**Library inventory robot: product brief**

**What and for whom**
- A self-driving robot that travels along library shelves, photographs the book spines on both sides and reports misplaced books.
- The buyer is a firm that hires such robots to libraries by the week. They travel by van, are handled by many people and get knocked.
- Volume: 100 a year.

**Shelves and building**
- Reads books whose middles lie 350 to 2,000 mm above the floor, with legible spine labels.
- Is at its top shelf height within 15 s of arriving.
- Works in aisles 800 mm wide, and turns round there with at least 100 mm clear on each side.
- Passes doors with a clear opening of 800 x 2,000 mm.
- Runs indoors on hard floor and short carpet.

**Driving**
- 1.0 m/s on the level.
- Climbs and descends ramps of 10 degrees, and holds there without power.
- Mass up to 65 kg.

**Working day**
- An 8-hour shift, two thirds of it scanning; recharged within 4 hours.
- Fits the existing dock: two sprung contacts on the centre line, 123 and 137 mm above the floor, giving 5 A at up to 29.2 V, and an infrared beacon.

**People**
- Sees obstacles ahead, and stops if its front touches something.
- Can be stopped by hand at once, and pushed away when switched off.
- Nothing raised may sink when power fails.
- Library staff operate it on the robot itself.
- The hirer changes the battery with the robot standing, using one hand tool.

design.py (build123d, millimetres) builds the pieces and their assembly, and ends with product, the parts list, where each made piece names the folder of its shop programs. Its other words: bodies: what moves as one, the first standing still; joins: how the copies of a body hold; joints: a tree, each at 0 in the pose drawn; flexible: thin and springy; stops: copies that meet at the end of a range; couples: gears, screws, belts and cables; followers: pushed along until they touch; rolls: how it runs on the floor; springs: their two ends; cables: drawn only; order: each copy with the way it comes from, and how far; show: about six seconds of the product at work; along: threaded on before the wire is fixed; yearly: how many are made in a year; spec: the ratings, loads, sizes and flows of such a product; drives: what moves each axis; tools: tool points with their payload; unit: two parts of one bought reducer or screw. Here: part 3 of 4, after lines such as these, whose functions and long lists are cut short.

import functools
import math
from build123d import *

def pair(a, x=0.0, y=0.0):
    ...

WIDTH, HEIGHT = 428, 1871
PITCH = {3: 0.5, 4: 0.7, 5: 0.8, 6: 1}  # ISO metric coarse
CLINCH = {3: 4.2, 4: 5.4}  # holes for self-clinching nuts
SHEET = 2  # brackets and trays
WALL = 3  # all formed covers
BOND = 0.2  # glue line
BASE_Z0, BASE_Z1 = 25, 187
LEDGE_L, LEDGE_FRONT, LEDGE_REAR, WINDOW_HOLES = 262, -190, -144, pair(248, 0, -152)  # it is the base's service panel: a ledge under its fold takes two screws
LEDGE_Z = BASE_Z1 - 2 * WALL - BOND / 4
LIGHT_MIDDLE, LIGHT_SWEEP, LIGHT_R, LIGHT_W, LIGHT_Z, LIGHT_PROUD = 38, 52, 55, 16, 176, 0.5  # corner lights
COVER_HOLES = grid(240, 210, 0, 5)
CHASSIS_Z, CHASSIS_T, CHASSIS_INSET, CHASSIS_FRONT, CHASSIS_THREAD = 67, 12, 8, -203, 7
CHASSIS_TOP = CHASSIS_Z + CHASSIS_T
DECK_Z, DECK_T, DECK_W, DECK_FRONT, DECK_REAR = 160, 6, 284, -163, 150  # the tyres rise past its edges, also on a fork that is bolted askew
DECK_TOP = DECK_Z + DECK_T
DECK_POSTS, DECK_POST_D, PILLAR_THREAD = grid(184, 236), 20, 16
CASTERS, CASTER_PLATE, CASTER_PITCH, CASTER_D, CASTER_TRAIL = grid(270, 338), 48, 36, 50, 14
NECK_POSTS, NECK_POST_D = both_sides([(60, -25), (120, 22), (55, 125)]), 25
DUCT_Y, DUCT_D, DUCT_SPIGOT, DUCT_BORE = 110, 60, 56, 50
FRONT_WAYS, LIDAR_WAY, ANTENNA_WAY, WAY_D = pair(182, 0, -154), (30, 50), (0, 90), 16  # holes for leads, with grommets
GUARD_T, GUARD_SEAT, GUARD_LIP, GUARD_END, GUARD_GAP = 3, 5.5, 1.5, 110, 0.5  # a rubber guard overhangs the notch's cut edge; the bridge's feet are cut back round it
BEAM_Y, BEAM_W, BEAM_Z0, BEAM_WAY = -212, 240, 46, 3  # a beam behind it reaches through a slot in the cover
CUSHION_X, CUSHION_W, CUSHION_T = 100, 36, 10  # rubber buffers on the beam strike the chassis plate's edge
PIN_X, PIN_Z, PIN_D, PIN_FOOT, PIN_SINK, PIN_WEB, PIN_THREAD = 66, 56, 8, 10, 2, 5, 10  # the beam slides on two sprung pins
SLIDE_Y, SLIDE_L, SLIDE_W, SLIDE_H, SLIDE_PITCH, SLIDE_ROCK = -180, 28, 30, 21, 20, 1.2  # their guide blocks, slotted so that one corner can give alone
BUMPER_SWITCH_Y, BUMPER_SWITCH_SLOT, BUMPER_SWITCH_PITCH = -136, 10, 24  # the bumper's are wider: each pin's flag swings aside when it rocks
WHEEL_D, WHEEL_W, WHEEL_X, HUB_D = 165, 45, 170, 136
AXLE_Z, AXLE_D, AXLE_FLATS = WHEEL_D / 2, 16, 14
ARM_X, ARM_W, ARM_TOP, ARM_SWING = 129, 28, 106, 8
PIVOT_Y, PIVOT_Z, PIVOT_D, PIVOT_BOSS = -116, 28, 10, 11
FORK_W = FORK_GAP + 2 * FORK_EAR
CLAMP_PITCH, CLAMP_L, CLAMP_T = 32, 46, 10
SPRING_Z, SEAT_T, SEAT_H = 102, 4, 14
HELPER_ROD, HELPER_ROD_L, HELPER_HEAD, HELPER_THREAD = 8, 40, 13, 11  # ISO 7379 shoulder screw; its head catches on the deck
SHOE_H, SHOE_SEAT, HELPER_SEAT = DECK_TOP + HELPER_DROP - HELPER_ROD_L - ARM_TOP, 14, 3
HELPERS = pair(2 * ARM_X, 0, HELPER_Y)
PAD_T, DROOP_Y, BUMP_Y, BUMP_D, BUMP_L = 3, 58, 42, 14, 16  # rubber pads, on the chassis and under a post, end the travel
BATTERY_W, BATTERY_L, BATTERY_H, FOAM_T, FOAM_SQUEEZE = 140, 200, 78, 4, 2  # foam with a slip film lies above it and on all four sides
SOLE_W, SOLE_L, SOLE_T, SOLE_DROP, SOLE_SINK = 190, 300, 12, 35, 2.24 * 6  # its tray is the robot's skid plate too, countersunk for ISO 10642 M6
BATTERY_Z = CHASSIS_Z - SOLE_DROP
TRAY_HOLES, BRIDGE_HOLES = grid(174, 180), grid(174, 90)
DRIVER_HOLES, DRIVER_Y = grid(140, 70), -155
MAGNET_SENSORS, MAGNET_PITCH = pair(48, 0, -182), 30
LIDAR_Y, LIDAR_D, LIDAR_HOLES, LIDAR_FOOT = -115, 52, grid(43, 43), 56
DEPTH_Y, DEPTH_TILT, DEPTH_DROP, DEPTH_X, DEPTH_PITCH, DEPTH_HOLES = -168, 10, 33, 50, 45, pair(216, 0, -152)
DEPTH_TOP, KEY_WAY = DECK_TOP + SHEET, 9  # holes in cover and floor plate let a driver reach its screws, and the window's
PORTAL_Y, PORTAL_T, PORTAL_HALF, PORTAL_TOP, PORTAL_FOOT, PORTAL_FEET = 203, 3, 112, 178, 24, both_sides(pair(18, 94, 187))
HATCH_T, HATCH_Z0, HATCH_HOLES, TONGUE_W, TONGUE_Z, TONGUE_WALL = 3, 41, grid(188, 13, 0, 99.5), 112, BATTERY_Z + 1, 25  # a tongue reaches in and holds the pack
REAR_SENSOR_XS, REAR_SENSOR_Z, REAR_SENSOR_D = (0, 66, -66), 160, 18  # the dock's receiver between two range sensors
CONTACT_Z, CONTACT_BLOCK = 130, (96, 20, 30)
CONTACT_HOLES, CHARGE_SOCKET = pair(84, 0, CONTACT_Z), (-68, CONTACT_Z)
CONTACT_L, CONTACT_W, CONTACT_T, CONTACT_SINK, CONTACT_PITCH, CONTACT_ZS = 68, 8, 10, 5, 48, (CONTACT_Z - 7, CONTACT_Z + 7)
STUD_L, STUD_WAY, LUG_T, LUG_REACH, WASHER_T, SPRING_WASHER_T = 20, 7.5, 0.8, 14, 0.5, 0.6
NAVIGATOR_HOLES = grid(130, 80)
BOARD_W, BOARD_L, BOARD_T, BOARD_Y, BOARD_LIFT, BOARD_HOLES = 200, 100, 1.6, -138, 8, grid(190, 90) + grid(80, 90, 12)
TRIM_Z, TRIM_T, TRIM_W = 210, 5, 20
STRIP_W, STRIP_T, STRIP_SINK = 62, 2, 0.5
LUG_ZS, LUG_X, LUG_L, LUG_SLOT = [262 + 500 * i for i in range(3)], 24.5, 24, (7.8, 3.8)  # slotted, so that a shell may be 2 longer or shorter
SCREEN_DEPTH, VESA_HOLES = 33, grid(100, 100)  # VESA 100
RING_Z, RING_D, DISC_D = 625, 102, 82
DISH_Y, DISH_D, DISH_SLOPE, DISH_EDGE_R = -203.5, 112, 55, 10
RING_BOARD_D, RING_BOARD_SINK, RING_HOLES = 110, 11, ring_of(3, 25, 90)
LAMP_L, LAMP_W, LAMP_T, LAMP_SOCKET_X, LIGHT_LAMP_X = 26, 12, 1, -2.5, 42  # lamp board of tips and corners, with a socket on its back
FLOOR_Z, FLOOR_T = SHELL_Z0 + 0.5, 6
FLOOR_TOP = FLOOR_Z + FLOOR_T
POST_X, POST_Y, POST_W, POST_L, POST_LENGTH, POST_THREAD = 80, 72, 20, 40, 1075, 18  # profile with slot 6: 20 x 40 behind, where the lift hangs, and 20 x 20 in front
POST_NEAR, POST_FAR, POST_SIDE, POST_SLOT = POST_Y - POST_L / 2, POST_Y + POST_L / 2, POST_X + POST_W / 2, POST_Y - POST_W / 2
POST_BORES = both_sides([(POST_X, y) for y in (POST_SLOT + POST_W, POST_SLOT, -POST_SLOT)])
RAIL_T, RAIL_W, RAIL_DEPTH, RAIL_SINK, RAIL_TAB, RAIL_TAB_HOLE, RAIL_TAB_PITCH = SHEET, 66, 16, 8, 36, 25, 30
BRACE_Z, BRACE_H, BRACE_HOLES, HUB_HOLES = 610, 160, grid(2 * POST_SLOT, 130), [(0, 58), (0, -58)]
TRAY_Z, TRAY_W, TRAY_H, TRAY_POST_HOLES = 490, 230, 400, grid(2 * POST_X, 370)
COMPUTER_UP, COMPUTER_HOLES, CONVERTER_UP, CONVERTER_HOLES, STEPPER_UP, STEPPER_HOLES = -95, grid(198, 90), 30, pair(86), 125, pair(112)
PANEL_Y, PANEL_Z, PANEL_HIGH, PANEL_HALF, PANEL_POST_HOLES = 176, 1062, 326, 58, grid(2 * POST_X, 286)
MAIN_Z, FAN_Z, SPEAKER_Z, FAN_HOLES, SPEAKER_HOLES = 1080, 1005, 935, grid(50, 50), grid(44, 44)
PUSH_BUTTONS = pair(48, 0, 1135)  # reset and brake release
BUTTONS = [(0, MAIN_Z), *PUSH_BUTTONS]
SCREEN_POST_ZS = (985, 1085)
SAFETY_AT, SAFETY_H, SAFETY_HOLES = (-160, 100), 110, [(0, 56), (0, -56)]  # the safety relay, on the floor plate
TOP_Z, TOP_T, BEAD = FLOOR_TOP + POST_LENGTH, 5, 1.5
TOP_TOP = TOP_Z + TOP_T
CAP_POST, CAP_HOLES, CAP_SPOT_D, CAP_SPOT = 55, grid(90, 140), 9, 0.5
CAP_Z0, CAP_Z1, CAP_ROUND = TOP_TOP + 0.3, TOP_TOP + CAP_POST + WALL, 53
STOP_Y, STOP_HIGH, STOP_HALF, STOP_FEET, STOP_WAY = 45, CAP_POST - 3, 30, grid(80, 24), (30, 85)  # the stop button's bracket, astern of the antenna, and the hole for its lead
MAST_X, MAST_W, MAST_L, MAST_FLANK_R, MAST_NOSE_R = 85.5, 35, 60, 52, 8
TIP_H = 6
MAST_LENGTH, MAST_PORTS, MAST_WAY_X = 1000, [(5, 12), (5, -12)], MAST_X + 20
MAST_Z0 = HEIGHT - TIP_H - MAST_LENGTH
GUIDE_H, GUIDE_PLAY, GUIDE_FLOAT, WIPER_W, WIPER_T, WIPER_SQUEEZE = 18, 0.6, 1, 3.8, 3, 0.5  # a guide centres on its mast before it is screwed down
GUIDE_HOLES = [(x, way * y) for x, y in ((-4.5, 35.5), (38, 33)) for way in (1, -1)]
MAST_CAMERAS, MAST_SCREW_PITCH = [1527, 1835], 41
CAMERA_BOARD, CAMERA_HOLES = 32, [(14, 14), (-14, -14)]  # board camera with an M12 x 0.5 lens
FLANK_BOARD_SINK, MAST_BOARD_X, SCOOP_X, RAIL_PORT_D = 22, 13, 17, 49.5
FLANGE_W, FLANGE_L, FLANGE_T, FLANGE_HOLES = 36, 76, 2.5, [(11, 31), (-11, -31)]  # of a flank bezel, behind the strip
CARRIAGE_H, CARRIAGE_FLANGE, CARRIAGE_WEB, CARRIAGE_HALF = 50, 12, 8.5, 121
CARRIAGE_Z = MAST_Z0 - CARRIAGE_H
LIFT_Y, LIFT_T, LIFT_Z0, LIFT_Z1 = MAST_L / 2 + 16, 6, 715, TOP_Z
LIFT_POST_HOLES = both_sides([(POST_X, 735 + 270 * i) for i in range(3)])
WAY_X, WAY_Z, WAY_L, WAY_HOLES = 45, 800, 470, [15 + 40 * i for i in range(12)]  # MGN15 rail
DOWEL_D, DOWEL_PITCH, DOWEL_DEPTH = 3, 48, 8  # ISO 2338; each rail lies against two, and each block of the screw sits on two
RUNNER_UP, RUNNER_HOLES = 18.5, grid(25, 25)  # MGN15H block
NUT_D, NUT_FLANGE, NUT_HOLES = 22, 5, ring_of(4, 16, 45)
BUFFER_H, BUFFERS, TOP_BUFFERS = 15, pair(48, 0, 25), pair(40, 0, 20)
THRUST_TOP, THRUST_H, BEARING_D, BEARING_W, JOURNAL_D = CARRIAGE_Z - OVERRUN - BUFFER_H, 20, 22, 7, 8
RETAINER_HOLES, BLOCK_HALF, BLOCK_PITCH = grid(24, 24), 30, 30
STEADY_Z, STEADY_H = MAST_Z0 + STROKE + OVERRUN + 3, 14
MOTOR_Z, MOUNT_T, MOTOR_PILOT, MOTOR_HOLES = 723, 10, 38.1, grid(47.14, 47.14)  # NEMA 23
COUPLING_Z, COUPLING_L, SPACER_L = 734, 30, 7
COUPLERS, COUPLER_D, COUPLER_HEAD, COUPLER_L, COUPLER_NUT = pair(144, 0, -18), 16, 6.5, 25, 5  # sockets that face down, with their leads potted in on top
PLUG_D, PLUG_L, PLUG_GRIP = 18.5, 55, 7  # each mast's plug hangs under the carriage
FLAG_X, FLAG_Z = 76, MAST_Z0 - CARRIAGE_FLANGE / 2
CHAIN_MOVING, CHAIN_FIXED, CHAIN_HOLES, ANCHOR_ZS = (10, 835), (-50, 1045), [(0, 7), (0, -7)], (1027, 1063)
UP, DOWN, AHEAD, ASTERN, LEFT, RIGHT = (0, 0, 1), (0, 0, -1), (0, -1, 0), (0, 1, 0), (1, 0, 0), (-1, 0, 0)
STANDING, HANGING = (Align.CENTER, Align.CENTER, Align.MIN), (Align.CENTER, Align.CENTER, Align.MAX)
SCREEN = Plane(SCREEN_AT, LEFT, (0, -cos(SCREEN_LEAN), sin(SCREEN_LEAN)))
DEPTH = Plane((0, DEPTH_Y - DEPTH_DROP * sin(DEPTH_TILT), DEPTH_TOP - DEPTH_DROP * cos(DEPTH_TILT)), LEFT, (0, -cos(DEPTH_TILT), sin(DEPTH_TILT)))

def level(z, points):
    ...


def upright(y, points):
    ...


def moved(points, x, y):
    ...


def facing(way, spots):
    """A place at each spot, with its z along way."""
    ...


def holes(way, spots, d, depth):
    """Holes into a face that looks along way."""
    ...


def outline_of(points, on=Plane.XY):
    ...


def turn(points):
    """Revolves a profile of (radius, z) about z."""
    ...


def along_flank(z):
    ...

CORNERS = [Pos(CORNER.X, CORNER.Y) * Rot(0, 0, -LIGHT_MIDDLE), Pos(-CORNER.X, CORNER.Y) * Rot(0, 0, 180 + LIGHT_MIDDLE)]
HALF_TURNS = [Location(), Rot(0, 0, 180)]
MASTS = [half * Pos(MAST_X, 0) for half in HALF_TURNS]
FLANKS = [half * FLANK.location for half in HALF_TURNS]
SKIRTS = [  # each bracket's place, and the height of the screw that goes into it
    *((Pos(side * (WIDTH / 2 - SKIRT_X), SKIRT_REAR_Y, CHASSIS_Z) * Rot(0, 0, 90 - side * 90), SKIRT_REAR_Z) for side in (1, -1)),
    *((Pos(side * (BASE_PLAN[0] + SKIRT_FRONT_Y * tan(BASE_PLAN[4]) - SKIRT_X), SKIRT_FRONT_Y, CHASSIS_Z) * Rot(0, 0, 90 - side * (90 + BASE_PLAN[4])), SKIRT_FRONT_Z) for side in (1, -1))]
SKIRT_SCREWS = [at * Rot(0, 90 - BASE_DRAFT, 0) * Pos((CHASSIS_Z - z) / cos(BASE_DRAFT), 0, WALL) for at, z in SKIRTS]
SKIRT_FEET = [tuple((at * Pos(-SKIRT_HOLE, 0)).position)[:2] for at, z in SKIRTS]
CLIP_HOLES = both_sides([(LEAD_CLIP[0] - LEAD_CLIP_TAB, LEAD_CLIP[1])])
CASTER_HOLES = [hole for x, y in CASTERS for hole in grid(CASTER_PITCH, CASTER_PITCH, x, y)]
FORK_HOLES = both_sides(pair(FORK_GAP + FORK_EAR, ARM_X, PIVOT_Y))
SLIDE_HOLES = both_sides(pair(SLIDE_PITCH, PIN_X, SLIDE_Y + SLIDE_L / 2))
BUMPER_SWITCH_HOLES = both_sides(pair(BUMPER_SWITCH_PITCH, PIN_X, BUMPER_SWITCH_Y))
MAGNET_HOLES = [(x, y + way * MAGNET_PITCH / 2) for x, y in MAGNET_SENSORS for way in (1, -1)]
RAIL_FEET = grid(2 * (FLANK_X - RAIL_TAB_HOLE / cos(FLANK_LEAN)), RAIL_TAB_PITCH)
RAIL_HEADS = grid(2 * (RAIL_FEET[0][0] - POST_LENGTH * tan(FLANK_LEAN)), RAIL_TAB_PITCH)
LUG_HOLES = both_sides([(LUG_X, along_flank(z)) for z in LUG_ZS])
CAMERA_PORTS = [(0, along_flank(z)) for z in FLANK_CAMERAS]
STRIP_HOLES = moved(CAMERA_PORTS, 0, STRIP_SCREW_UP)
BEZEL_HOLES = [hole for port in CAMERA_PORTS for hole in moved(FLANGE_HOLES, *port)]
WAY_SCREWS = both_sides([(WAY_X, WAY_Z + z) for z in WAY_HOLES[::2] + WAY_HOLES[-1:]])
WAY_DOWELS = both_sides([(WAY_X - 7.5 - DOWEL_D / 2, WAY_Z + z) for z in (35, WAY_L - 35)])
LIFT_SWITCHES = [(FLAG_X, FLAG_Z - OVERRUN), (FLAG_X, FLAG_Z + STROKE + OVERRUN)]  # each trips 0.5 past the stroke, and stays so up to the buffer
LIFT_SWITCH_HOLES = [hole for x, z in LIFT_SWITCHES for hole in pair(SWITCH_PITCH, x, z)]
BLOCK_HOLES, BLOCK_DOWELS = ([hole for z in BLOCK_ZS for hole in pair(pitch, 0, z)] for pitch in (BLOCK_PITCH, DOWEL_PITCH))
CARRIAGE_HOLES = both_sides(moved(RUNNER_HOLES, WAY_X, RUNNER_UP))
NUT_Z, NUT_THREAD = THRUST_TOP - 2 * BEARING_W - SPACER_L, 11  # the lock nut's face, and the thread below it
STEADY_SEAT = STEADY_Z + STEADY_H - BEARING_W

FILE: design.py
# ---------------------------------------------------------------- standard parts

def make_screw(kind, m, length):
    key = {"ISO4762": {3: 2.5, 4: 3, 5: 4, 6: 5}, "ISO7380": {3: 2, 4: 2.5, 5: 3}, "ISO10642": {6: 4}, "ISO4026": {4: 2}}.get(kind, {}).get(m)
    r, lead = m / 2, min(0.12 * m, 0.6)
    tip = [(0, -length), (r - lead, -length), (r, lead - length)]
    with BuildPart() as screw:
        if kind == "ISO4762":
            head, top = {3: 5.5, 4: 7, 5: 8.5, 6: 10}[m] / 2, m
            turn(tip + [(r, 0), (head, 0), (head, 0.9 * m), (0.9 * head, top), (0, top)])
        elif kind == "ISO7380":
            head, top = 0.95 * m, 0.55 * m
            turn(tip + [(r, 0), (head, 0), (head, 0.15 * top), (0.91 * head, 0.4 * top), (0.7 * head, 0.75 * top), (0.41 * head, top), (0, top)])
        elif kind == "ISO10642":
            head, top = 1.12 * m, 0
            turn(tip + [(r, r - head), (head, 0), (0, 0)])
        elif kind == "ISO4026":
            top = 0
            turn(tip + [(r, 0), (0, 0)])
        elif kind == "TAPPING":
            head, top = 0.95 * m, 0.83 * m
            turn([(0, -length), (0.1 * m, -length), (r, 0.8 * m - length), (r, 0), (head, 0), (head, 0.58 * top), (0.66 * head, top), (0, top)])
        else:
            top = 0
            turn([(0, -length), (0.1 * m, -length), (r, m - length), (r, -r), (m, 0), (0, 0)])
        with BuildSketch(Plane.XY.offset(top)):
            if key:
                RegularPolygon(key / 2, 6, major_radius=False)
            else:
                Rectangle(m, m / 5)
                Rectangle(m / 5, m)
        extrude(amount=-(0.55 if kind == "ISO4762" else 0.33) * m, mode=Mode.SUBTRACT)
    return screw.part


def make_standoff(m, length, flats, stud):
    with BuildPart() as standoff:
        with BuildSketch():
            RegularPolygon(flats / 2, 6, major_radius=False)
        extrude(amount=length)
        Cylinder(m / 2, stud, align=HANGING)
        holes(UP, [(0, 0, length)], m, min(length - 2, 10))
    return standoff.part


def make_nut(bore, flats, high):
    with BuildPart() as nut:
        with BuildSketch():
            RegularPolygon(flats / 2, 6, major_radius=False)
            Circle(bore / 2, mode=Mode.SUBTRACT)
        extrude(amount=high)
    return nut.part


def make_washer(t):
    """For M3."""
    with BuildPart() as washer:
        turn([(1.6, 0), (3.5, 0), (3.5, t), (1.6, t)])
    return washer.part


def make_lock_nut():
    with BuildPart() as nut:
        add(make_nut(JOURNAL_D, 13, 6.8))
        turn([(JOURNAL_D / 2, 6.8), (6.1, 6.8), (5.2, 9.2), (JOURNAL_D / 2, 9.2)])
    return nut.part


def make_clinch_nut(m, outside, high):
    with BuildPart() as nut:
        turn([(m / 2, -0.9), (CLINCH[m] / 2, -0.9), (CLINCH[m] / 2, 0), (outside / 2, 0), (outside / 2, high), (m / 2, high)])
    return nut.part


def make_slot_nut():
    """z = 0 is the post's face; the slot runs along y. Its sprung ball bears on the slot's floor, so it stays where it is put."""
    side = [(2.9, -0.8), (2.9, -1.8), (5, -1.8), (5, -3.4), (3.4, -5)]
    with BuildPart() as nut:
        extrude(outline_of(side + [(-x, z) for x, z in side[::-1]], Plane.XZ.offset(-3)), 8, both=True)
        with Locations((0, 7, -4.5)):
            Sphere(2)
        holes(UP, [(0, 0, 0)], 5, 5)
    return nut.part


def make_clip(groove, outside, t):
    with BuildPart() as clip:
        with BuildSketch():
            Circle(outside / 2)
            Circle(groove / 2, mode=Mode.SUBTRACT)
            Polygon((0, -0.42 * groove), (outside / 2, -0.32 * groove), (outside / 2, 0.32 * groove), (0, 0.42 * groove), align=None, mode=Mode.SUBTRACT)
        extrude(amount=t)
    return clip.part


def make_race(bore, outside):
    with BuildPart() as race:
        turn([(bore / 2, 0), (outside / 2, 0), (outside / 2, BEARING_W), (bore / 2, BEARING_W)])
    return race.part


def make_foot():
    with BuildPart() as foot:
        Cone(4.2, 5, PAD_T, align=HANGING)
    return foot.part


def make_dowel(length):
    r = DOWEL_D / 2
    with BuildPart() as dowel:
        turn([(0, 0), (r - 0.3, 0), (r, 0.3), (r, length - 0.3), (r - 0.3, length), (0, length)])
    return dowel.part


# ---------------------------------------------------------------- where each copy stands

FLIP = Rot(180, 0, 0)
SIDES = (1, -1)


def on(places, points=((0, 0),), z=0.0, turned=Location()):
    """Places at points of each given place."""
    return [place * Pos(x, y, z) * turned for place in (places if isinstance(places, list) else [places]) for x, y in points]


def floor(z, x=0.0, y=0.0):
    return Pos(x, y, z)


def rearward(y, z, x=0.0):
    return Plane((x, y, z), RIGHT, ASTERN).location


def outward(side, x, y, z):
    return Plane((side * x, y, z), (0, side, 0), (side, 0, 0)).location


CHASSIS, UNDER, DECK, UNDER_DECK, TOP = floor(CHASSIS_TOP), floor(CHASSIS_Z), floor(DECK_TOP), floor(DECK_Z), floor(TOP_TOP)
WHEELS = [outward(side, WHEEL_X, 0, AXLE_Z) for side in SIDES]
ARMS = [Pos(side * ARM_X, 0, AXLE_Z) for side in SIDES]
PIVOT_PINS = [outward(side, ARM_X + FORK_W / 2, PIVOT_Y, PIVOT_Z) for side in SIDES]
BUMPER_PINS = facing(AHEAD, upright(BEAM_Y, pair(2 * PIN_X, 0, PIN_Z)))

LINERS = [Rot(0, 0, angle) * rearward(-half - FOAM_T, z) for angle, half, z in (
    (0, BATTERY_L / 2, CHASSIS_Z + CHASSIS_T / 2), (90, BATTERY_W / 2, CHASSIS_Z + CHASSIS_T / 2), (270, BATTERY_W / 2, CHASSIS_Z + CHASSIS_T / 2), (180, BATTERY_L / 2, TONGUE_Z + TONGUE_WALL - 8))]
DEPTH_CAMERAS = on(DEPTH.location, pair(2 * DEPTH_X))
PORTAL = rearward(PORTAL_Y, 0)
REAR_SENSORS = [rearward(PORTAL_Y, REAR_SENSOR_Z, x) for x in REAR_SENSOR_XS]
CHARGE_PORT = rearward(PORTAL_Y, CHARGE_SOCKET[1], CHARGE_SOCKET[0])
CONTACTS = [rearward(PORTAL_Y + CONTACT_BLOCK[1] - CONTACT_SINK, z) for z in CONTACT_ZS]
CONTACT_BACKS = on(CONTACTS, pair(CONTACT_PITCH), CONTACT_SINK - CONTACT_BLOCK[1], FLIP)
TERMINALS = on(CONTACTS, z=-STUD_L, turned=FLIP)
NAVIGATOR = floor(FLOOR_TOP) * Rot(0, 0, 90)
CORNER_LIGHTS = on(CORNERS, z=LIGHT_Z + BOND)
LIFT = Plane.XZ.offset(-LIFT_Y).location
BRACES = [outward(side, POST_SIDE, 0, BRACE_Z) for side in SIDES]
TRAY, PANEL, ANCHOR = rearward(POST_FAR, TRAY_Z), rearward(POST_FAR, PANEL_Z), rearward(-POST_NEAR, CHAIN_FIXED[1])
PANEL_FACE = rearward(PANEL_Y, 0)
STOP_FACE = floor(TOP_TOP + STOP_HIGH, 0, STOP_Y)
SCREEN_WINGS = [outward(side, POST_SIDE, -POST_SLOT, z) for side in SIDES for z in SCREEN_POST_ZS]
ANCHOR_HOLES = [(POST_X, z - CHAIN_FIXED[1]) for z in ANCHOR_ZS]
CHAIN_ENDS = [Plane.XZ.offset(MAST_L / 2).location * Pos(*CHAIN_MOVING), rearward(SHEET - POST_NEAR, CHAIN_FIXED[1], CHAIN_FIXED[0])]
FLANK_BEZELS = on(FLANKS, CAMERA_PORTS, -RAIL_SINK)
MAST_BEZELS = [mast * outward(1, 0, 0, z) for mast in MASTS for z in MAST_CAMERAS]
CAMERAS = on(FLANK_BEZELS, z=RAIL_SINK - FLANK_BOARD_SINK) + on(MAST_BEZELS, z=MAST_BOARD_X)
TIPS = on(MASTS, z=HEIGHT - TIP_H)
RING = Plane.XZ.offset(-DISH_Y).location * Pos(0, RING_Z)
LUGS = [flank * Pos(side * LUG_X, along_flank(z), -RAIL_SINK) * Rot(0, 0, 90 - side * 90) for way in SIDES for flank, side in zip(FLANKS, (-way, way)) for z in LUG_ZS]
THRUST_BEARINGS = [floor(THRUST_TOP - k * BEARING_W) for k in (2, 1)]
COMPUTER, CONVERTER, STEPPER = (TRAY * Pos(0, up, SHEET) for up in (COMPUTER_UP, CONVERTER_UP, STEPPER_UP))
TRAY_UNITS = [(COMPUTER, COMPUTER_HOLES), (CONVERTER, CONVERTER_HOLES), (STEPPER, STEPPER_HOLES)]
FAN, SPEAKER = (PANEL_FACE * Pos(0, z, -SHEET) * FLIP for z in (FAN_Z, SPEAKER_Z))

# Made pieces: material, finish, places
WHITE, STEEL, PLATE, BAR = "#f2f1ee paint", "mild steel S235", "aluminium 5052-H32", "aluminium 6061-T6"
MADE = {
    "Base cover": ("ABS", WHITE, [Location()]),
    "Hatch": (PLATE, WHITE, [Location()]),
    "Window": ("acrylic", "#08090c plastic", [Location()]),  # black to the eye, clear to infrared
    "Window sill": ("ABS", "black plastic", [Location()]),
    "Window ledge": ("ABS", "black plastic", [floor(LEDGE_Z)]),
    "Corner light": ("resin", "translucent #18c0ff plastic", CORNER_LIGHTS),
    "Bumper": ("ABS", WHITE, [Location()]),
    "Front shell": ("ABS", WHITE, [Location()]),
    "Rear shell": ("ABS", WHITE, [HALF_TURNS[1]]),
    "Foot trim": ("acrylic", "#48b4ac plastic", on(HALF_TURNS, z=TRIM_Z - BOND / 2)),
    "Shell lug": ("ABS", "light grey plastic", LUGS),
    "Side strip": (PLATE, "#45464a paint", on(FLANKS, z=-STRIP_SINK - STRIP_T)),
    "Cap": ("ABS", "#7d8384 paint", [Location()]),
    "Light ring": ("resin", "translucent #3c78ff plastic", [RING]),
    "Ring disc": ("resin", WHITE, [RING]),
    "Flank bezel": ("ABS", "black plastic", FLANK_BEZELS),
    "Mast bezel": ("ABS", "black plastic", MAST_BEZELS),
    "Mast": ("aluminium 6063-T6", "#8c8d92 anodised aluminium", on(MASTS, z=MAST_Z0)),
    "Mast tip": ("resin", "translucent #2a62ff plastic", TIPS),
    "Chassis plate": (STEEL, "black paint", [UNDER]),
    "Deck": (BAR, "aluminium", [UNDER_DECK]),
    "Deck post": (BAR, "aluminium", on(CHASSIS, DECK_POSTS)),
    "Neck post": (BAR, "black paint", on(DECK, NECK_POSTS)),
    "Cable duct": ("acetal (POM)", "black plastic", [floor(DECK_TOP, 0, DUCT_Y)]),
    "Pivot fork": (BAR, "aluminium", on(UNDER, pair(2 * ARM_X, 0, PIVOT_Y), turned=FLIP)),
    "Arm": (BAR, "aluminium", ARMS),
    "Axle clamp": (BAR, "aluminium", on(ARMS, z=-AXLE_FLATS / 2 - CLAMP_T)),
    "Pivot bush": ("phosphor bronze", "bronze", [outward(way, way * side * ARM_X + ARM_W / 2, PIVOT_Y, PIVOT_Z) for side in SIDES for way in SIDES]),
    "Pivot pin": ("stainless steel 303", "stainless steel", PIVOT_PINS),
    "Spring seat": (BAR, "aluminium", on(UNDER_DECK, pair(2 * ARM_X))),
    "Bump stop": (BAR, "aluminium", on(UNDER_DECK, pair(2 * ARM_X, 0, BUMP_Y))),
    "Arm spring": ("spring steel", "steel", on(floor(SPRING_Z), pair(2 * ARM_X))),
    "Bumper beam": ("ABS", "black plastic", [Location()]),
    "Bumper buffer": ("rubber", "black rubber", on(rearward(BEAM_Y, CHASSIS_Z + CHASSIS_T / 2), pair(2 * CUSHION_X))),
    "Bumper pin": ("stainless steel 303", "stainless steel", BUMPER_PINS),
    "Bumper spring": ("stainless steel 304", "stainless steel", on(BUMPER_PINS, turned=FLIP)),
    "Bumper guide": ("acetal (POM)", "black plastic", on(UNDER, pair(2 * PIN_X, 0, SLIDE_Y + SLIDE_L / 2))),
    "Skirt bracket": (STEEL, "zinc steel", [at for at, z in SKIRTS]),
    "Hatch bracket": (STEEL, WHITE, [Location()]),
    "Battery tray": (STEEL, "black paint", [floor(BATTERY_Z - SOLE_T)]),
    "Battery bridge": (STEEL, "zinc steel", [CHASSIS]),
    "Battery pad": ("foam", "dark grey plastic", [floor(BATTERY_Z + BATTERY_H - FOAM_SQUEEZE)]),
    "Battery liner": ("foam", "dark grey plastic", LINERS),
    "Depth camera bracket": (STEEL, "zinc steel", [floor(DEPTH_TOP)]),
    "Contact block": ("phenolic laminate", "black plastic", [rearward(PORTAL_Y, CONTACT_Z)]),
    "Charge contact": ("brass C360", "nickel", CONTACTS),
    "Power board": ("FR4", "green plastic", [floor(FLOOR_TOP + BOARD_LIFT, 0, BOARD_Y)]),
    "Ring board": ("FR4", "white plastic", on(RING, z=-RING_BOARD_SINK - BOARD_T)),
    "Lamp board": ("FR4", "white plastic", on(CORNER_LIGHTS, [(LIGHT_LAMP_X, 0)], 0.5) + on(TIPS, [(SCOOP_X, 0)], 0.5)),
    "Floor plate": (BAR, "black paint", [floor(FLOOR_Z)]),
    "Top plate": (BAR, "aluminium", [floor(TOP_Z)]),
    "Frame post": ("aluminium 6063-T6", "aluminium", on(floor(FLOOR_TOP), pair(2 * POST_X, 0, POST_Y))),
    "Front post": ("aluminium 6063-T6", "aluminium", on(floor(FLOOR_TOP), pair(2 * POST_X, 0, -POST_SLOT))),
    "Camera rail": (PLATE, "aluminium", FLANKS),
    "Side brace": (PLATE, "aluminium", BRACES),
    "Computer tray": (PLATE, "aluminium", [TRAY]),
    "Rear panel": (PLATE, "black paint", [PANEL]),
    "Screen bracket": (PLATE, "aluminium", [SCREEN.location]),
    "Chain anchor": (STEEL, "zinc steel", [ANCHOR]),
    "Stop bracket": (PLATE, "aluminium", [floor(TOP_TOP, 0, STOP_Y)]),
    "Lift plate": (BAR, "aluminium", [LIFT]),
    "Motor mount": (BAR, "aluminium", [floor(MOTOR_Z)]),
    "Thrust block": (BAR, "aluminium", [floor(THRUST_TOP - THRUST_H)]),
    "Steady block": (BAR, "aluminium", [floor(STEADY_Z)]),
    "Bearing retainer": (STEEL, "zinc steel", [floor(THRUST_TOP)]),
    "Bearing spacer": ("stainless steel 303", "stainless steel", [floor(NUT_Z)]),
    "Carriage": (BAR, "aluminium", [floor(CARRIAGE_Z)]),
    "Mast guide": ("acetal (POM)", "black plastic", on(MASTS, z=TOP_TOP)),
    "Mast wiper": ("felt", "dark grey plastic", on(MASTS, z=TOP_TOP + GUIDE_H - WIPER_T)),
    "Wiper plate": (STEEL, "zinc steel", on(MASTS, z=TOP_TOP + GUIDE_H)),
    "Helper guide": ("acetal (POM)", "black plastic", on(UNDER_DECK, HELPERS)),
    "Helper shoe": ("phosphor bronze", "bronze", on(floor(ARM_TOP), HELPERS)),
    "Helper spring": ("spring steel", "steel", on(floor(ARM_TOP + SHOE_SEAT), HELPERS)),
    "Lead guard": ("rubber", "black rubber", [CHASSIS, floor(CHASSIS_TOP + GUARD_T) * Rot(0, 180, 0)]),
}


def threads(spots, m, to, male=False, pitch=None):
    return [{"male": male, "d": m, "pitch": pitch or PITCH[m], "from": list(spot), "to": list(Vector(spot) + to)} for spot in spots]


def standoff_threads(m, length, stud):
    return threads([(0, 0, 0)], m, (0, 0, -stud), True) + threads([(0, 0, length)], m, (0, 0, -min(length - 2, 10)))


# Bought units: what to order, finish, grams, places, threads
HUB = "hub servo motor 6.5 inch, 24 V 150 W, 5 N m, with Hall sensors, 4096 count encoder, spring-applied brake 6 N m (10 W to open, 2 W to hold) and tyre"
CASTER = "swivel castor 50 mm, ball race, polyurethane wheel, 40 kg"
MONITOR = "open-frame capacitive touch monitor 15.6 inch, 12 V 10 W, VESA 100"
GUIDE = "linear slide MGN15H, rail 470 mm"
LEAD_SCREW = "lead screw Tr12x4 (P2) with bronze flange nut, ends machined"
STEPPER_MOTOR = "closed-loop stepper motor NEMA 23, 24 V 3 A, 1.2 N m, with encoder"
THRUST = "angular contact ball bearing 708, 8x22x7"
STOP = "emergency stop button 22 mm, latching, 2 NC, 24 V 3 A"
MAIN = "rotary main switch 22 mm, off - on - start with spring return to on, 2 NO, 24 V 3 A"
BOUGHT = {
    "Hub stator": (HUB, "steel", 1900, WHEELS, []),
    "Hub rotor": (HUB, "black paint", 1100, WHEELS, []),
    "Tyre": (HUB, "black rubber", 350, WHEELS, []),
    "Caster plate": (CASTER, "zinc steel", 90, on(UNDER, CASTERS), []),
    "Caster fork": (CASTER, "zinc steel", 75, on(UNDER, CASTERS), []),
    "Caster wheel": (CASTER, "dark grey plastic", 45, on(floor(CASTER_D / 2, 0, CASTER_TRAIL), CASTERS, turned=Rot(0, 90, 0)), []),
    "Battery": ("LiFePO4 battery pack 25.6 V 18 Ah, 40 A, with fuse, protection board, thermistor, charge gauge on RS-485 and pull handle", "#2f5fa8 plastic", 4300, [floor(BATTERY_Z)], []),
    "Navigation computer": ("fanless navigation computer with inertial sensor, CAN, RS-485, digital inputs and outputs, 24 V 10 W, input range 9-36 V", "dark grey paint", 600, [NAVIGATOR], []),
    "Wheel driver": ("dual hub servo driver 24 V, 2 x 15 A, CAN, with quick-stop inputs and separately fed brake outputs", "black paint", 420, [floor(CHASSIS_TOP, 0, DRIVER_Y)], []),
    "Safety relay": ("two-channel safety relay 24 V 2 W, input range 20-30 V, with monitored reset, feedback loop, one instant and two delayed outputs of 6 A", "#e8c51c plastic", 230, [floor(FLOOR_TOP, *SAFETY_AT)], []),
    "Dock receiver": ("infrared docking receiver M18x1, 5 V 0.05 W", "black plastic", 10, REAR_SENSORS[:1], threads([(0, 0, 0)], REAR_SENSOR_D, (0, 0, -24), True, 1)),
    "Range sensor": ("ultrasonic range sensor M18x1, 3 m, 5 V 0.1 W", "black plastic", 14, REAR_SENSORS[1:], threads([(0, 0, 0)], REAR_SENSOR_D, (0, 0, -24), True, 1)),
    "Sensor nut": ("panel nut M18x1", "black plastic", 2, on(REAR_SENSORS, z=-PORTAL_T, turned=FLIP), threads([(0, 0, 0)], REAR_SENSOR_D, (0, 0, 4), False, 1)),
    "Charge socket": ("panel socket M16x1.5 with cap, for the hand charger, 30 V 7 A", "black plastic", 12, [CHARGE_PORT], threads([(0, 0, 0)], COUPLER_D, (0, 0, -16), True, 1.5)),
    "Contact stud": ("brass hex standoff M3x20, male-female", "brass", 4, on(CONTACTS, turned=FLIP), standoff_threads(3, STUD_L, 5)),
    "Cable lug": ("tinned copper ring lug M3, 1.5 mm2", "nickel", 0.7, TERMINALS, []),
    "Terminal washer": ("conical spring washer DIN 6796 for M3", "steel", 0.2, on(TERMINALS, z=LUG_T), []),
    "Helper screw": ("shoulder screw ISO 7379 8x40, M6", "blackened steel", 23, on(floor(ARM_TOP + SHOE_H), HELPERS), threads([(0, 0, 0)], 6, (0, 0, -HELPER_THREAD), True)),
    "Lidar": ("2D lidar 25 m, 5 V 2 W", "black plastic", 110, [floor(DEPTH_TOP, 0, LIDAR_Y)], threads(level(0, LIDAR_HOLES), 3, (0, 0, 8))),
    "Depth camera": ("stereo infrared depth camera, USB 5 V 1.5 W", "dark grey paint", 75, DEPTH_CAMERAS, threads(level(0, pair(DEPTH_PITCH)), 3, (0, 0, 4))),
    "Magnetic sensor": ("magnetic floor strip sensor 5 V 0.1 W", "black plastic", 25, on(UNDER, MAGNET_SENSORS, turned=FLIP), []),
    "Bumper switch": ("slotted photo switch with a 10 mm slot, 5 V 0.1 W", "black plastic", 3, on(UNDER, pair(2 * PIN_X, 0, BUMPER_SWITCH_Y), turned=FLIP), []),
    "Photo switch": ("slotted photo switch 5 V 0.1 W", "black plastic", 3, on(LIFT, LIFT_SWITCHES), []),
    "Vision computer": ("fanless vision computer, 8 cores, 8 GB, Wi-Fi and 4G, 24 V 15 W, input range 9-36 V", "dark grey paint", 1400, [COMPUTER], []),
    "Converter": ("DC-DC converter 24 V to 12 V, 5 A", "aluminium", 280, [CONVERTER], []),
    "Lift driver": ("closed-loop stepper driver 24 V 5 A, RS-485, with limit inputs and an enable input", "black paint", 280, [STEPPER], []),
    "USB hub": ("industrial USB 3 hub, 7 ports, 12 V 1 W", "black paint", 220, on(BRACES, z=SHEET), []),
    "Camera": ("USB board camera 48 MP with M12 lens of 80 degrees upright, 5 V 1.5 W", "#14161c plastic", 18, CAMERAS, []),
    "Screen": (MONITOR, "black plastic", 1400, [SCREEN.location], threads(level(-SCREEN_DEPTH, VESA_HOLES), 4, (0, 0, 8))),
    "Screen panel": (MONITOR, "#7d8098 plastic", 450, [SCREEN.location], []),
    "Fan": ("fan 60x60x10, 12 V 1 W", "black plastic", 28, [FAN], []),
    "Speaker": ("loudspeaker 50 mm, 8 ohm 3 W", "black plastic", 60, [SPEAKER], []),
    "Stop button": (STOP, "#c8201c plastic", 45, [STOP_FACE], threads([(0, 0, 0)], 22, (0, 0, -14), True, 1)),
    "Main switch": (MAIN, "black plastic", 35, on(PANEL_FACE, [(0, MAIN_Z)]), threads([(0, 0, 0)], 22, (0, 0, -14), True, 1)),
    "Reset button": ("push button 22 mm, 1 NO, 24 V 3 A", "#2456b8 plastic", 25, on(PANEL_FACE, PUSH_BUTTONS[:1]), threads([(0, 0, 0)], 22, (0, 0, -14), True, 1)),
    "Release button": ("push button 22 mm, 2 NO, 24 V 3 A", "#e8c51c plastic", 30, on(PANEL_FACE, PUSH_BUTTONS[1:]), threads([(0, 0, 0)], 22, (0, 0, -14), True, 1)),
    "Panel nut": ("panel nut M22x1", "black plastic", 3, on(PANEL_FACE, BUTTONS, -SHEET, FLIP) + on(STOP_FACE, z=-SHEET, turned=FLIP), threads([(0, 0, 0)], 22, (0, 0, 5), False, 1)),
    "Antenna": ("self-adhesive Wi-Fi and 4G antenna", "black plastic", 40, [TOP], []),
    "Lift rail": (GUIDE, "steel", 500, on(LIFT, pair(2 * WAY_X, 0, WAY_Z)), []),
    "Lift runner": (GUIDE, "steel", 92, on(LIFT, pair(2 * WAY_X, 0, CARRIAGE_Z + RUNNER_UP)), threads(level(16, RUNNER_HOLES), 3, (0, 0, -4))),
    "Lead screw": (LEAD_SCREW, "steel", 390, [Location()], threads([(0, 0, NUT_Z - NUT_THREAD)], 8, (0, 0, NUT_THREAD + 5), True, 1)),
    "Lead nut": (LEAD_SCREW, "bronze", 105, [floor(CARRIAGE_Z)], []),
    "Lift motor": (STEPPER_MOTOR, "black paint", 750, [floor(MOTOR_Z)], []),
    "Lift rotor": (STEPPER_MOTOR, "steel", 230, [floor(MOTOR_Z)], []),
    "Coupling": ("flexible shaft coupling 25x30, bores 8 and 6.35", "aluminium", 32, [floor(COUPLING_Z)], threads([(0, -12.5, 6), (0, -12.5, COUPLING_L - 6)], 4, (0, 9, 0))),
    "Thrust outer ring": (THRUST, "steel", 8, THRUST_BEARINGS, []),
    "Thrust inner ring": (THRUST, "steel", 4, THRUST_BEARINGS, []),
    "Chain end": ("side-fixing end link of a drag chain, 17x14 inside, R30", "black plastic", 5, CHAIN_ENDS, []),
    "Mast coupler": ("keyed panel socket M16x1.5 with potted leads, 12 poles, shielded, 30 V 2 A", "black plastic", 14, on(floor(MAST_Z0), COUPLERS), threads([(0, 0, 0)], COUPLER_D, (0, 0, -COUPLER_L), True, 1.5)),
    "Mast plug": ("keyed cable plug with ring nut M16x1.5, 12 poles, shielded, 30 V 2 A", "nickel", 30, on(floor(MAST_Z0 - COUPLER_L), COUPLERS), threads([(0, 0, PLUG_GRIP)], COUPLER_D, (0, 0, -PLUG_GRIP), False, 1.5)),
    "Coupler nut": ("panel nut M16x1.5", "black plastic", 2, on(floor(MAST_Z0 - CARRIAGE_FLANGE), COUPLERS, turned=FLIP) + on(CHARGE_PORT, z=-PORTAL_T, turned=FLIP),
                    threads([(0, 0, 0)], COUPLER_D, (0, 0, COUPLER_NUT), False, 1.5)),
    "Chassis grommet": ("rubber grommet for a 16 mm hole in 12 mm plate", "black rubber", 2, on(CHASSIS, FRONT_WAYS), []),
    "Grommet": ("rubber grommet for a 16 mm hole in 5 mm plate", "black rubber", 1, on(TOP, [ANTENNA_WAY, STOP_WAY]), []),
    "Deck grommet": ("rubber grommet for a 16 mm hole in 6 mm plate", "black rubber", 1, on(DECK, [LIDAR_WAY]), []),
    "Lead clip": ("nylon P-clip for 6 mm cable", "black plastic", 1, [floor(CHASSIS_TOP, *hole) * half for hole, half in zip(CLIP_HOLES, HALF_TURNS)], []),
    "Lift buffer": ("rubber buffer 10x15 with M4 stud", "black rubber", 3, on(floor(THRUST_TOP), BUFFERS), threads([(0, 0, 0)], 4, (0, 0, -6), True)),
    "Board standoff": ("hex standoff M3x8, male-female", "brass", 1.5, on(floor(FLOOR_TOP), moved(BOARD_HOLES, 0, BOARD_Y)), standoff_threads(3, BOARD_LIFT, 4)),
    "Tray standoff": ("steel hex standoff M6x35, male-female", "zinc steel", 24, on(UNDER, TRAY_HOLES, turned=FLIP), standoff_threads(6, SOLE_DROP, 10)),
    "Cover standoff": ("hex standoff M4x18, male-female", "brass", 5, on(DECK, COVER_HOLES), standoff_threads(4, BASE_Z1 - WALL - DECK_TOP, 6)),
    "Window standoff": ("hex standoff M4x15, male-female", "brass", 5, on(DECK, WINDOW_HOLES), standoff_threads(4, LEDGE_Z - DECK_TOP, 6)),
    "Cap standoff": ("hex standoff M4x55, male-female", "brass", 19, on(TOP, CAP_HOLES), standoff_threads(4, CAP_POST, 5)),
    "Slot nut": ("T-slot nut M5 with spring ball, for slot 6", "zinc steel", 3, on(LIFT, LIFT_POST_HOLES, -LIFT_T) + on(ANCHOR, ANCHOR_HOLES) + on(BRACES, BRACE_HOLES) + on(TRAY, TRAY_POST_HOLES)
                 + on(PANEL, PANEL_POST_HOLES) + SCREEN_WINGS, threads([(0, 0, -0.8)], 5, (0, 0, -4.2))),
    "Bezel screw": ("countersunk thread-forming screw 3x12 for plastics", "stainless steel", 0.5, on(MAST_BEZELS, pair(MAST_SCREW_PITCH), turned=FLIP), threads([(0, 0, -1.5)], 3, (0, 0, -10.5), True, -1.3)),
}

# Self-clinching nuts, pressed into the far side of each sheet: thread, places
CLINCHED = {
    **{f"Skirt bracket-{n}": (3, on(screw, z=-WALL - SHEET, turned=FLIP)) for n, screw in enumerate(SKIRT_SCREWS, 1)},
    **{f"Side brace-{n}": (4, on(brace, HUB_HOLES, 0, FLIP)) for n, brace in enumerate(BRACES, 1)},
    **{f"Camera rail-{n}": (3, on(flank, STRIP_HOLES + LUG_HOLES + BEZEL_HOLES, -RAIL_SINK - RAIL_T, FLIP)) for n, flank in enumerate(FLANKS, 1)},
    "Hatch bracket-1": (4, on(PORTAL, HATCH_HOLES, -PORTAL_T, FLIP)),
    "Chain anchor-1": (3, on(CHAIN_ENDS[1], CHAIN_HOLES, -SHEET, FLIP)),
    "Computer tray-1": (4, [at for unit, spots in TRAY_UNITS for at in on(unit, spots, -SHEET, FLIP)]),
    "Rear panel-1": (3, on(FAN, FAN_HOLES, -SHEET, FLIP) + on(SPEAKER, SPEAKER_HOLES, -SHEET, FLIP)),
}
CLINCH_NUTS = {f"Clinch nut M{m}": [(sheet, at) for sheet, (size, places) in CLINCHED.items() if size == m for at in places] for m in CLINCH}

# Standard parts: size, places
STANDARD = {
    **{f"Clinch nut M{m}": (f"CLINCH M{m}", [at for sheet, at in CLINCH_NUTS[f"Clinch nut M{m}"]]) for m in CLINCH},
    "Steady outer ring": ("BEARING 608", [floor(STEADY_SEAT)]),
    "Steady inner ring": ("BEARING 608", [floor(STEADY_SEAT)]),
    "Lock nut": ("ISO10511 M8x1", [floor(NUT_Z) * FLIP]),
    "Pivot clip": ("DIN6799 8", on(PIVOT_PINS, z=-FORK_W - 1.15, turned=Rot(0, 0, 90))),
    "Bumper clip": ("DIN6799 6", [Plane((side * PIN_X, SLIDE_Y + SLIDE_L, PIN_Z), UP, ASTERN).location for side in SIDES]),
    "Lead screw clip": ("DIN6799 6", on(floor(STEADY_SEAT + BEARING_W), turned=Rot(0, 0, 90))),
    "Lift flag": ("ISO2338 3x16", [rearward(MAST_L / 2 - 8, FLAG_Z, FLAG_X)]),
    "Rail dowel": ("ISO2338 3x8", on(LIFT, WAY_DOWELS, 1 - LIFT_T)),
    "Block dowel": ("ISO2338 3x12", on(LIFT, BLOCK_DOWELS, -LIFT_T)),
    "Droop buffer": ("FOOT 10x3", on(CHASSIS, pair(2 * ARM_X, 0, DROOP_Y), turned=FLIP)),
    "Bump buffer": ("FOOT 10x3", on(floor(DECK_Z - BUMP_L), pair(2 * ARM_X, 0, BUMP_Y))),
    "Top buffer": ("FOOT 10x3", on(floor(STEADY_Z), TOP_BUFFERS)),
    "Contact washer": ("ISO7089 M3", CONTACT_BACKS),
}

# Screws: standard, thread, length, places. Those in metal threads of the base and of the lift go in with medium thread locker.
# Cover, window, skirt and bumper pin screws pass through ABS, which that would crack: they have a nylon patch and go in dry.
SCREWS = {
    "Caster screw": ("ISO4762", 5, 12, on(UNDER, CASTER_HOLES, -3, FLIP)),
    "Skirt bracket screw": ("ISO7380", 4, 6, on(UNDER, SKIRT_FEET, -SHEET, FLIP)),
    "Skirt screw": ("ISO7380", 3, 8, SKIRT_SCREWS),
    "Hatch bracket screw": ("ISO7380", 4, 8, on(CHASSIS, PORTAL_FEET, PORTAL_T)),
    "Hatch screw": ("ISO7380", 4, 10, on(PORTAL, HATCH_HOLES, HATCH_T)),
    "Lead clip screw": ("ISO7380", 4, 6, on(CHASSIS, CLIP_HOLES, 1.6)),
    "Sensor screw": ("ISO4762", 3, 8, on(UNDER, BUMPER_SWITCH_HOLES + MAGNET_HOLES, -3, FLIP)),
    "Bumper guide screw": ("ISO4762", 4, 25, on(UNDER, SLIDE_HOLES, -SLIDE_H, FLIP)),
    "Bumper pin screw": ("ISO7380", 5, 12, on(BUMPER_PINS, z=PIN_SINK + PIN_WEB)),
    "Contact screw": ("ISO4762", 3, 20, on(CONTACT_BACKS, z=WASHER_T)),
    "Terminal screw": ("ISO4762", 3, 8, on(TERMINALS, z=LUG_T + SPRING_WASHER_T)),
    "Contact block screw": ("ISO4762", 4, 12, on(PORTAL, CONTACT_HOLES, -PORTAL_T, FLIP)),
    "Fork screw": ("ISO4762", 5, 20, on(CHASSIS, FORK_HOLES)),
    "Axle screw": ("ISO4762", 6, 20, on(ARMS, [(0, way * CLAMP_PITCH / 2) for way in SIDES], -AXLE_FLATS / 2 - CLAMP_T, FLIP)),
    "Bridge screw": ("ISO4762", 4, 6, on(CHASSIS, BRIDGE_HOLES, SHEET)),
    "Battery screw": ("ISO10642", 6, 20, on(floor(BATTERY_Z - SOLE_T), TRAY_HOLES, turned=FLIP)),
    "Base unit screw": ("ISO4762", 4, 8, on(CHASSIS, moved(DRIVER_HOLES, 0, DRIVER_Y), 3)),
    "Navigator screw": ("ISO4762", 4, 8, on(NAVIGATOR, NAVIGATOR_HOLES, 3)),
    "Board screw": ("ISO7380", 3, 6, on(floor(FLOOR_TOP), moved(BOARD_HOLES, 0, BOARD_Y), BOARD_LIFT + BOARD_T)),
    "Post foot screw": ("ISO4762", 6, 25, on(UNDER, DECK_POSTS, 0, FLIP)),
    "Deck screw": ("ISO4762", 6, 16, on(DECK, DECK_POSTS)),
    "Neck screw": ("ISO4762", 6, 16, on(UNDER_DECK, NECK_POSTS, 0, FLIP)),
    "Tower screw": ("ISO4762", 6, 16, on(floor(FLOOR_TOP), NECK_POSTS)),
    "Seat screw": ("ISO4762", 5, 16, on(DECK, pair(2 * ARM_X) + pair(2 * ARM_X, 0, BUMP_Y))),
    "Lidar screw": ("ISO4762", 3, 8, on(DECK, moved(LIDAR_HOLES, 0, LIDAR_Y), 0, FLIP)),
    "Depth camera screw": ("ISO4762", 3, 5, on(DEPTH_CAMERAS, pair(DEPTH_PITCH), -SHEET, FLIP)),
    "Depth bracket screw": ("ISO4762", 4, 8, on(floor(DEPTH_TOP), DEPTH_HOLES)),
    "Cover screw": ("ISO7380", 4, 10, on(floor(BASE_Z1), COVER_HOLES)),
    "Window screw": ("ISO7380", 4, 12, on(floor(BASE_Z1), WINDOW_HOLES)),
    "Floor screw": ("ISO7380", 5, 20, on(floor(FLOOR_Z), sorted(POST_BORES, key=lambda p: -p[1]), 0, FLIP)),
    "Top screw": ("ISO7380", 5, 20, on(TOP, POST_BORES)),
    "Lift plate screw": ("ISO7380", 5, 12, on(LIFT, LIFT_POST_HOLES)),
    "Anchor screw": ("ISO7380", 5, 8, on(ANCHOR, ANCHOR_HOLES, SHEET)),
    "Brace screw": ("ISO7380", 5, 8, on(BRACES, BRACE_HOLES, SHEET)),
    "Tray screw": ("ISO7380", 5, 8, on(TRAY, TRAY_POST_HOLES, SHEET)),
    "Panel screw": ("ISO7380", 5, 8, on(PANEL, PANEL_POST_HOLES, SHEET)),
    "Wing screw": ("ISO7380", 5, 8, on(SCREEN_WINGS, z=SHEET)),
    "Lift rail screw": ("ISO4762", 3, 10, on(LIFT, WAY_SCREWS, 5.5)),
    "Lift switch screw": ("ISO4762", 3, 8, on(LIFT, LIFT_SWITCH_HOLES, 3)),
    "Block screw": ("ISO4762", 5, 16, on(LIFT, BLOCK_HOLES, -LIFT_T, FLIP)),
    "Retainer screw": ("ISO7380", 3, 8, on(floor(THRUST_TOP), RETAINER_HOLES, SHEET)),
    "Lead nut screw": ("ISO4762", 4, 12, on(floor(CARRIAGE_Z), NUT_HOLES, -NUT_FLANGE, FLIP)),
    "Runner screw": ("ISO4762", 3, 12, on(LIFT, moved(CARRIAGE_HOLES, 0, CARRIAGE_Z), 16 + CARRIAGE_WEB)),
    "Motor screw": ("ISO4762", 4, 12, on(floor(MOTOR_Z), MOTOR_HOLES, -5, FLIP)),
    "Coupling screw": ("ISO4026", 4, 8, facing(AHEAD, [(0, 0.5 - JOURNAL_D / 2 - 8, COUPLING_Z + 6), (0, 0.5 - 6.35 / 2 - 8, COUPLING_Z + COUPLING_L - 6)])),

    "Chain end screw": ("ISO7380", 3, 8, on(CHAIN_ENDS, CHAIN_HOLES, 3)),
    "Mast screw": ("ISO4762", 4, 25, on(MASTS, MAST_PORTS, MAST_Z0 - CARRIAGE_FLANGE, FLIP)),
    "Mast guide screw": ("ISO4762", 4, 25, on(MASTS, GUIDE_HOLES, TOP_TOP + GUIDE_H + SHEET)),
    "Camera rail screw": ("ISO4762", 4, 8, on(floor(FLOOR_TOP), RAIL_FEET, RAIL_T) + on(floor(TOP_Z), RAIL_HEADS, -RAIL_T, FLIP)),
    "Camera screw": ("TAPPING", 2.2, 6.5, on(CAMERAS, CAMERA_HOLES, -BOARD_T, FLIP)),
    "Flank bezel screw": ("ISO7380", 3, 8, on(FLANK_BEZELS, FLANGE_HOLES, FLANGE_T)),
    "Safety relay screw": ("ISO4762", 4, 8, on(floor(FLOOR_TOP, *SAFETY_AT), SAFETY_HOLES, 3)),
    "Hub screw": ("ISO4762", 4, 8, on(BRACES, HUB_HOLES, SHEET + 3)),
    "Tower unit screw": ("ISO4762", 4, 8, [at for unit, spots in TRAY_UNITS for at in on(unit, spots, 3)]),
    "Fan screw": ("ISO4762", 3, 14, on(FAN, FAN_HOLES, 10)),
    "Speaker screw": ("ISO4762", 3, 8, on(SPEAKER, SPEAKER_HOLES, 3)),
    "Screen screw": ("ISO4762", 4, 8, on(SCREEN.location, VESA_HOLES, -SCREEN_DEPTH - SHEET, FLIP)),
    "Ring screw": ("TAPPING", 2.9, 9.5, on(RING, RING_HOLES, -RING_BOARD_SINK - BOARD_T, FLIP)),
    "Lug screw": ("ISO7380", 3, 8, on(LUGS, z=3)),
    "Strip screw": ("ISO7380", 3, 12, on(FLANKS, STRIP_HOLES, -STRIP_SINK)),
    "Cap screw": ("ISO7380", 4, 10, on(floor(CAP_Z1 - CAP_SPOT), CAP_HOLES)),
    "Stop bracket screw": ("ISO7380", 4, 6, on(TOP, moved(STOP_FEET, 0, STOP_Y), SHEET)),
}
AT = {name: row[3] if table in (BOUGHT, SCREWS) else row[-1] for table in (MADE, BOUGHT, STANDARD, SCREWS) for name, row in table.items()}


def placed(name, piece):
    return [at * piece for at in AT[name]]


def screws(name):
    return placed(name, make_screw(*SCREWS[name][:3]))


def copies(name, *numbers):
    return [f"{name}-{n}" for n in numbers or range(1, len(AT[name]) + 1)]


def every(*names):
    return [copy for name in names for copy in copies(name)]


# ---------------------------------------------------------------- order of assembly

def put(names, way=UP, travel=40):
    return [{"put": every(names) if isinstance(names, str) else names, "from": list(way), "travel": travel}]


def along(name, *numbers, travel=None, way=(0, 0, 1)):
    """Puts copies in along an axis of their own, as a screw goes in; one step for each direction."""
    steps = {}
    for copy in copies(name, *numbers):
        at = AT[name][int(copy.rpartition("-")[2]) - 1]
        steps.setdefault(tuple(round(v, 6) + 0.0 for v in (at * Pos(way)).position - at.position), []).append(copy)
    return [step for axis, names in steps.items() for step in put(names, axis, travel or SCREWS[name][2] + 1)]


def group(name, first, steps, way=UP, travel=40):
    """What is built aside on its first piece, and then put in as one."""
    return [{"group": name, "steps": [{"put": first}, *steps]}, *put([f"@{name}"], way, travel)]


def axis_of(at):
    return tuple((at * Pos(UP)).position - at.position)


def each(numbers, steps):
    return [step for n in numbers for step in steps(n)]


def clinch(sheet):
    return [step for name, nuts in CLINCH_NUTS.items() for numbers in [[n for n, (holder, _) in enumerate(nuts, 1) if holder == sheet]] if numbers for step in along(name, *numbers, travel=3)]


def clinched(sheet, way, travel=40):
    """A sheet piece gets its nuts in the press, and is put in with them."""
    return group(sheet.lower(), [sheet], clinch(sheet), way, travel)


def camera_group(n, bezel):
    return group(f"camera {n}", [bezel], along("Camera", n, travel=25, way=DOWN) + along("Camera screw", 2 * n - 1, 2 * n), axis_of(CAMERAS[n - 1]), 40)


def shell_fittings(n):
    return put(copies("Foot trim", n), DOWN, 10) + along("Shell lug", *range(6 * n - 5, 6 * n + 1), travel=10, way=DOWN)


def arm_steps(n):
    """The arm is slid through the chassis from above and astern, nose first, into its fork."""
    return [{"group": f"arm {n}", "steps": [{"put": [f"Arm-{n}"]}, *along("Pivot bush", 2 * n - 1, 2 * n, travel=12)]}, {"put": [f"@arm {n}"], "path": [[0, 12, 0], [0, 32, 20], [0, 0, 60]]}]


def wheel_steps(n):
    """A wheel goes in from below."""
    return put([f"Hub stator-{n}", f"Hub rotor-{n}", f"Tyre-{n}"], DOWN, 140) + put([f"Axle clamp-{n}"], DOWN) + along("Axle screw", 2 * n - 1, 2 * n)


def portal_steps():
    return [
        *clinch("Hatch bracket-1"), *put(every("Dock receiver", "Range sensor", "Charge socket"), ASTERN, 30), *put(every("Sensor nut") + ["Coupler nut-3"], AHEAD, 25),
        *group("charge contacts", ["Contact block-1"], [
            *put("Charge contact", ASTERN, 10), *put("Contact washer", AHEAD, 5), *along("Contact screw"), *put("Contact stud", AHEAD, 25)], ASTERN),
        *along("Contact block screw"), *put("Cable lug", AHEAD, 5), *put("Terminal washer", AHEAD, 5), *along("Terminal screw")]


def base_steps():
    return [
        {"put": ["Chassis plate-1"]}, *put("Chassis grommet"), *along("Battery liner", 1, 2, 3, travel=10),
        *each(range(1, 5), lambda n: put([f"Caster {part}-{n}" for part in ("plate", "fork", "wheel")], DOWN)), *along("Caster screw", travel=CHASSIS_Z),
        *each(copies("Skirt bracket"), lambda bracket: clinched(bracket, DOWN)), *along("Skirt bracket screw"),
        *group("portal", ["Hatch bracket-1"], portal_steps()), *along("Hatch bracket screw"),
        *put(every("Bumper switch", "Magnetic sensor"), DOWN), *along("Sensor screw"),
        *put("Bumper guide", DOWN), *along("Bumper guide screw"),
        *put("Pivot fork", DOWN), *along("Fork screw"), *put("Droop buffer"),
        *each((1, 2), arm_steps),
        *along("Pivot pin", travel=60), *put("Pivot clip", DOWN, 20), *each((1, 2), wheel_steps), *put("Lead clip"), *along("Lead clip screw"),
        *group("bridge", ["Battery bridge-1"], put("Battery pad", DOWN, 50)), *along("Bridge screw"), *put("Lead guard"), *put("Wheel driver"), *along("Base unit screw"),
        *put("Deck post"), *along("Post foot screw"), *put("Arm spring"),
        *put("Tray standoff", DOWN), *put("Battery tray", DOWN), *along("Battery screw"),
        *group("deck", ["Deck-1"], [
            *put("Neck post"), *along("Neck screw"), *put(every("Spring seat", "Bump stop"), DOWN), *along("Seat screw"), *put("Bump buffer", DOWN),
            *put("Helper guide", DOWN), *put("Helper spring", DOWN), *put("Helper shoe", DOWN), *put("Helper screw", UP, 60),
            *put(every("Cover standoff", "Window standoff")), *put(["Cable duct-1", "Deck grommet-1"])], UP, 70),
        *along("Deck screw"),
        *group("cover", ["Base cover-1"], [*put("Window sill", ASTERN, 15), *along("Corner light", travel=30, way=LEFT), *put(copies("Lamp board", 1, 2), DOWN, 180)], UP, 210),
        *along("Cover screw"), *along("Skirt screw"),
        *group("bumper", ["Bumper-1"], group("bumper beam", ["Bumper beam-1"], [
            *put("Bumper pin", ASTERN, 10), *along("Bumper pin screw"), *put("Bumper buffer", ASTERN, 10), *put("Bumper spring", ASTERN, 80)], ASTERN, 80), AHEAD, 100),
        *put("Bumper clip", DOWN, 20)]


def lift_steps():
    """The dowels set rails and screw parallel; the runners, screwed on last, take up the carriage where the screw holds it."""
    dowelled = lambda *numbers: put(copies("Block dowel", *numbers), ASTERN, 15) + along("Block screw", *numbers)
    return [
        *put("Rail dowel", AHEAD, 10), *each((1, 2), lambda n: put([f"Lift rail-{n}", f"Lift runner-{n}"], AHEAD)),
        *along("Lift rail screw", *range(2, 8), *range(9, 15)),
        {**along("Lift rail screw", 1, 8)[0], "aside": {runner: [0, 0, 80] for runner in copies("Lift runner")}},
        *put("Photo switch", AHEAD), *along("Lift switch screw"),
        *group("thrust bearing", ["Thrust block-1"], [
            *each((1, 2), lambda n: put([f"Thrust outer ring-{n}", f"Thrust inner ring-{n}"], UP, 20)), *put("Bearing retainer"), *along("Retainer screw"), *put("Lift buffer")], AHEAD),
        *dowelled(3, 4),
        *group("carriage", ["Carriage-1"], [
            *put("Lift flag", ASTERN, 10), *put(["Chain end-1"], AHEAD), *along("Chain end screw", 1, 2), *put("Mast coupler", UP, 25), *put(copies("Coupler nut", 1, 2), DOWN, 15),
            *put(["Lead screw-1", "Lead nut-1"], DOWN, 480), *along("Lead nut screw")], UP, 540),
        *along("Runner screw"), *put("Bearing spacer", DOWN), *put("Lock nut", DOWN), *put("Coupling", DOWN), *along("Coupling screw", 2),
        *group("lift motor", ["Motor mount-1"], put(["Lift motor-1", "Lift rotor-1"], DOWN) + along("Motor screw"), DOWN), *dowelled(1, 2), *along("Coupling screw", 1),
        *group("steady", ["Steady block-1"], put("Top buffer", DOWN)), *dowelled(5, 6),
        *put(["Steady outer ring-1", "Steady inner ring-1"], UP, 15), *put("Lead screw clip", AHEAD, 15)]


def slot_nuts(x, y):
    """Slid down the slots of the post that stands on those sides, the lowest first; their balls hold them there."""
    nuts = [(round(at.position.Z), n) for n, at in enumerate(AT["Slot nut"], 1) if at.position.X * x > 0 and at.position.Y * y > 0]
    return each(sorted({z for z, n in nuts}), lambda high: put(copies("Slot nut", *(n for z, n in nuts if z == high)), UP, TOP_Z - high + 10))


def tower_steps():
    return [
        *group("frame", ["Floor plate-1"], [
            *put("Frame post"), *along("Floor screw", 1, 2, 3, 4), *slot_nuts(1, 1), *slot_nuts(-1, 1),
            *group("lift", ["Lift plate-1"], lift_steps(), AHEAD), *along("Lift plate screw"),
            *put(["Front post-1"], AHEAD), *slot_nuts(1, -1),
            *group("anchor post", ["Front post-2"], slot_nuts(-1, -1) + clinched("Chain anchor-1", ASTERN) + along("Anchor screw") + put(["Chain end-2"], ASTERN) + along("Chain end screw", 3, 4), AHEAD),
            *along("Floor screw", 5, 6), *put("Top plate"), *along("Top screw")], UP),
        *along("Tower screw"), *put("Safety relay"), *along("Safety relay screw"),
        *each((1, 2), lambda m: group(f"mast {m}", [f"Mast-{m}"], each((2 * m - 1, 2 * m), lambda k: camera_group(8 + k, f"Mast bezel-{k}") + along("Bezel screw", 2 * k - 1, 2 * k, travel=13)), UP, 480)),
        *along("Mast screw", travel=250), *[{"put": [f"Mast plug-{n}"], "path": [[0, 0, -15], [side * 150, 0, 0]]} for n, _, side in DRIVEN],
        *put("Mast guide", UP, 580), *put("Mast wiper", UP, 560), *put("Wiper plate", UP, 560), *along("Mast guide screw"), *put("Cap standoff"), *put(every("Antenna", "Grommet")),
        *group("stop", ["Stop bracket-1"], put("Stop button", UP, 45) + put(copies("Panel nut", 4), DOWN, 45)), *along("Stop bracket screw"),
        *clinched("Side brace-1", LEFT), *clinched("Side brace-2", RIGHT), *along("Brace screw"), *along("USB hub", travel=10), *along("Hub screw"),
        *clinched("Camera rail-1", LEFT, 70), *clinched("Camera rail-2", RIGHT, 70), *along("Camera rail screw")]
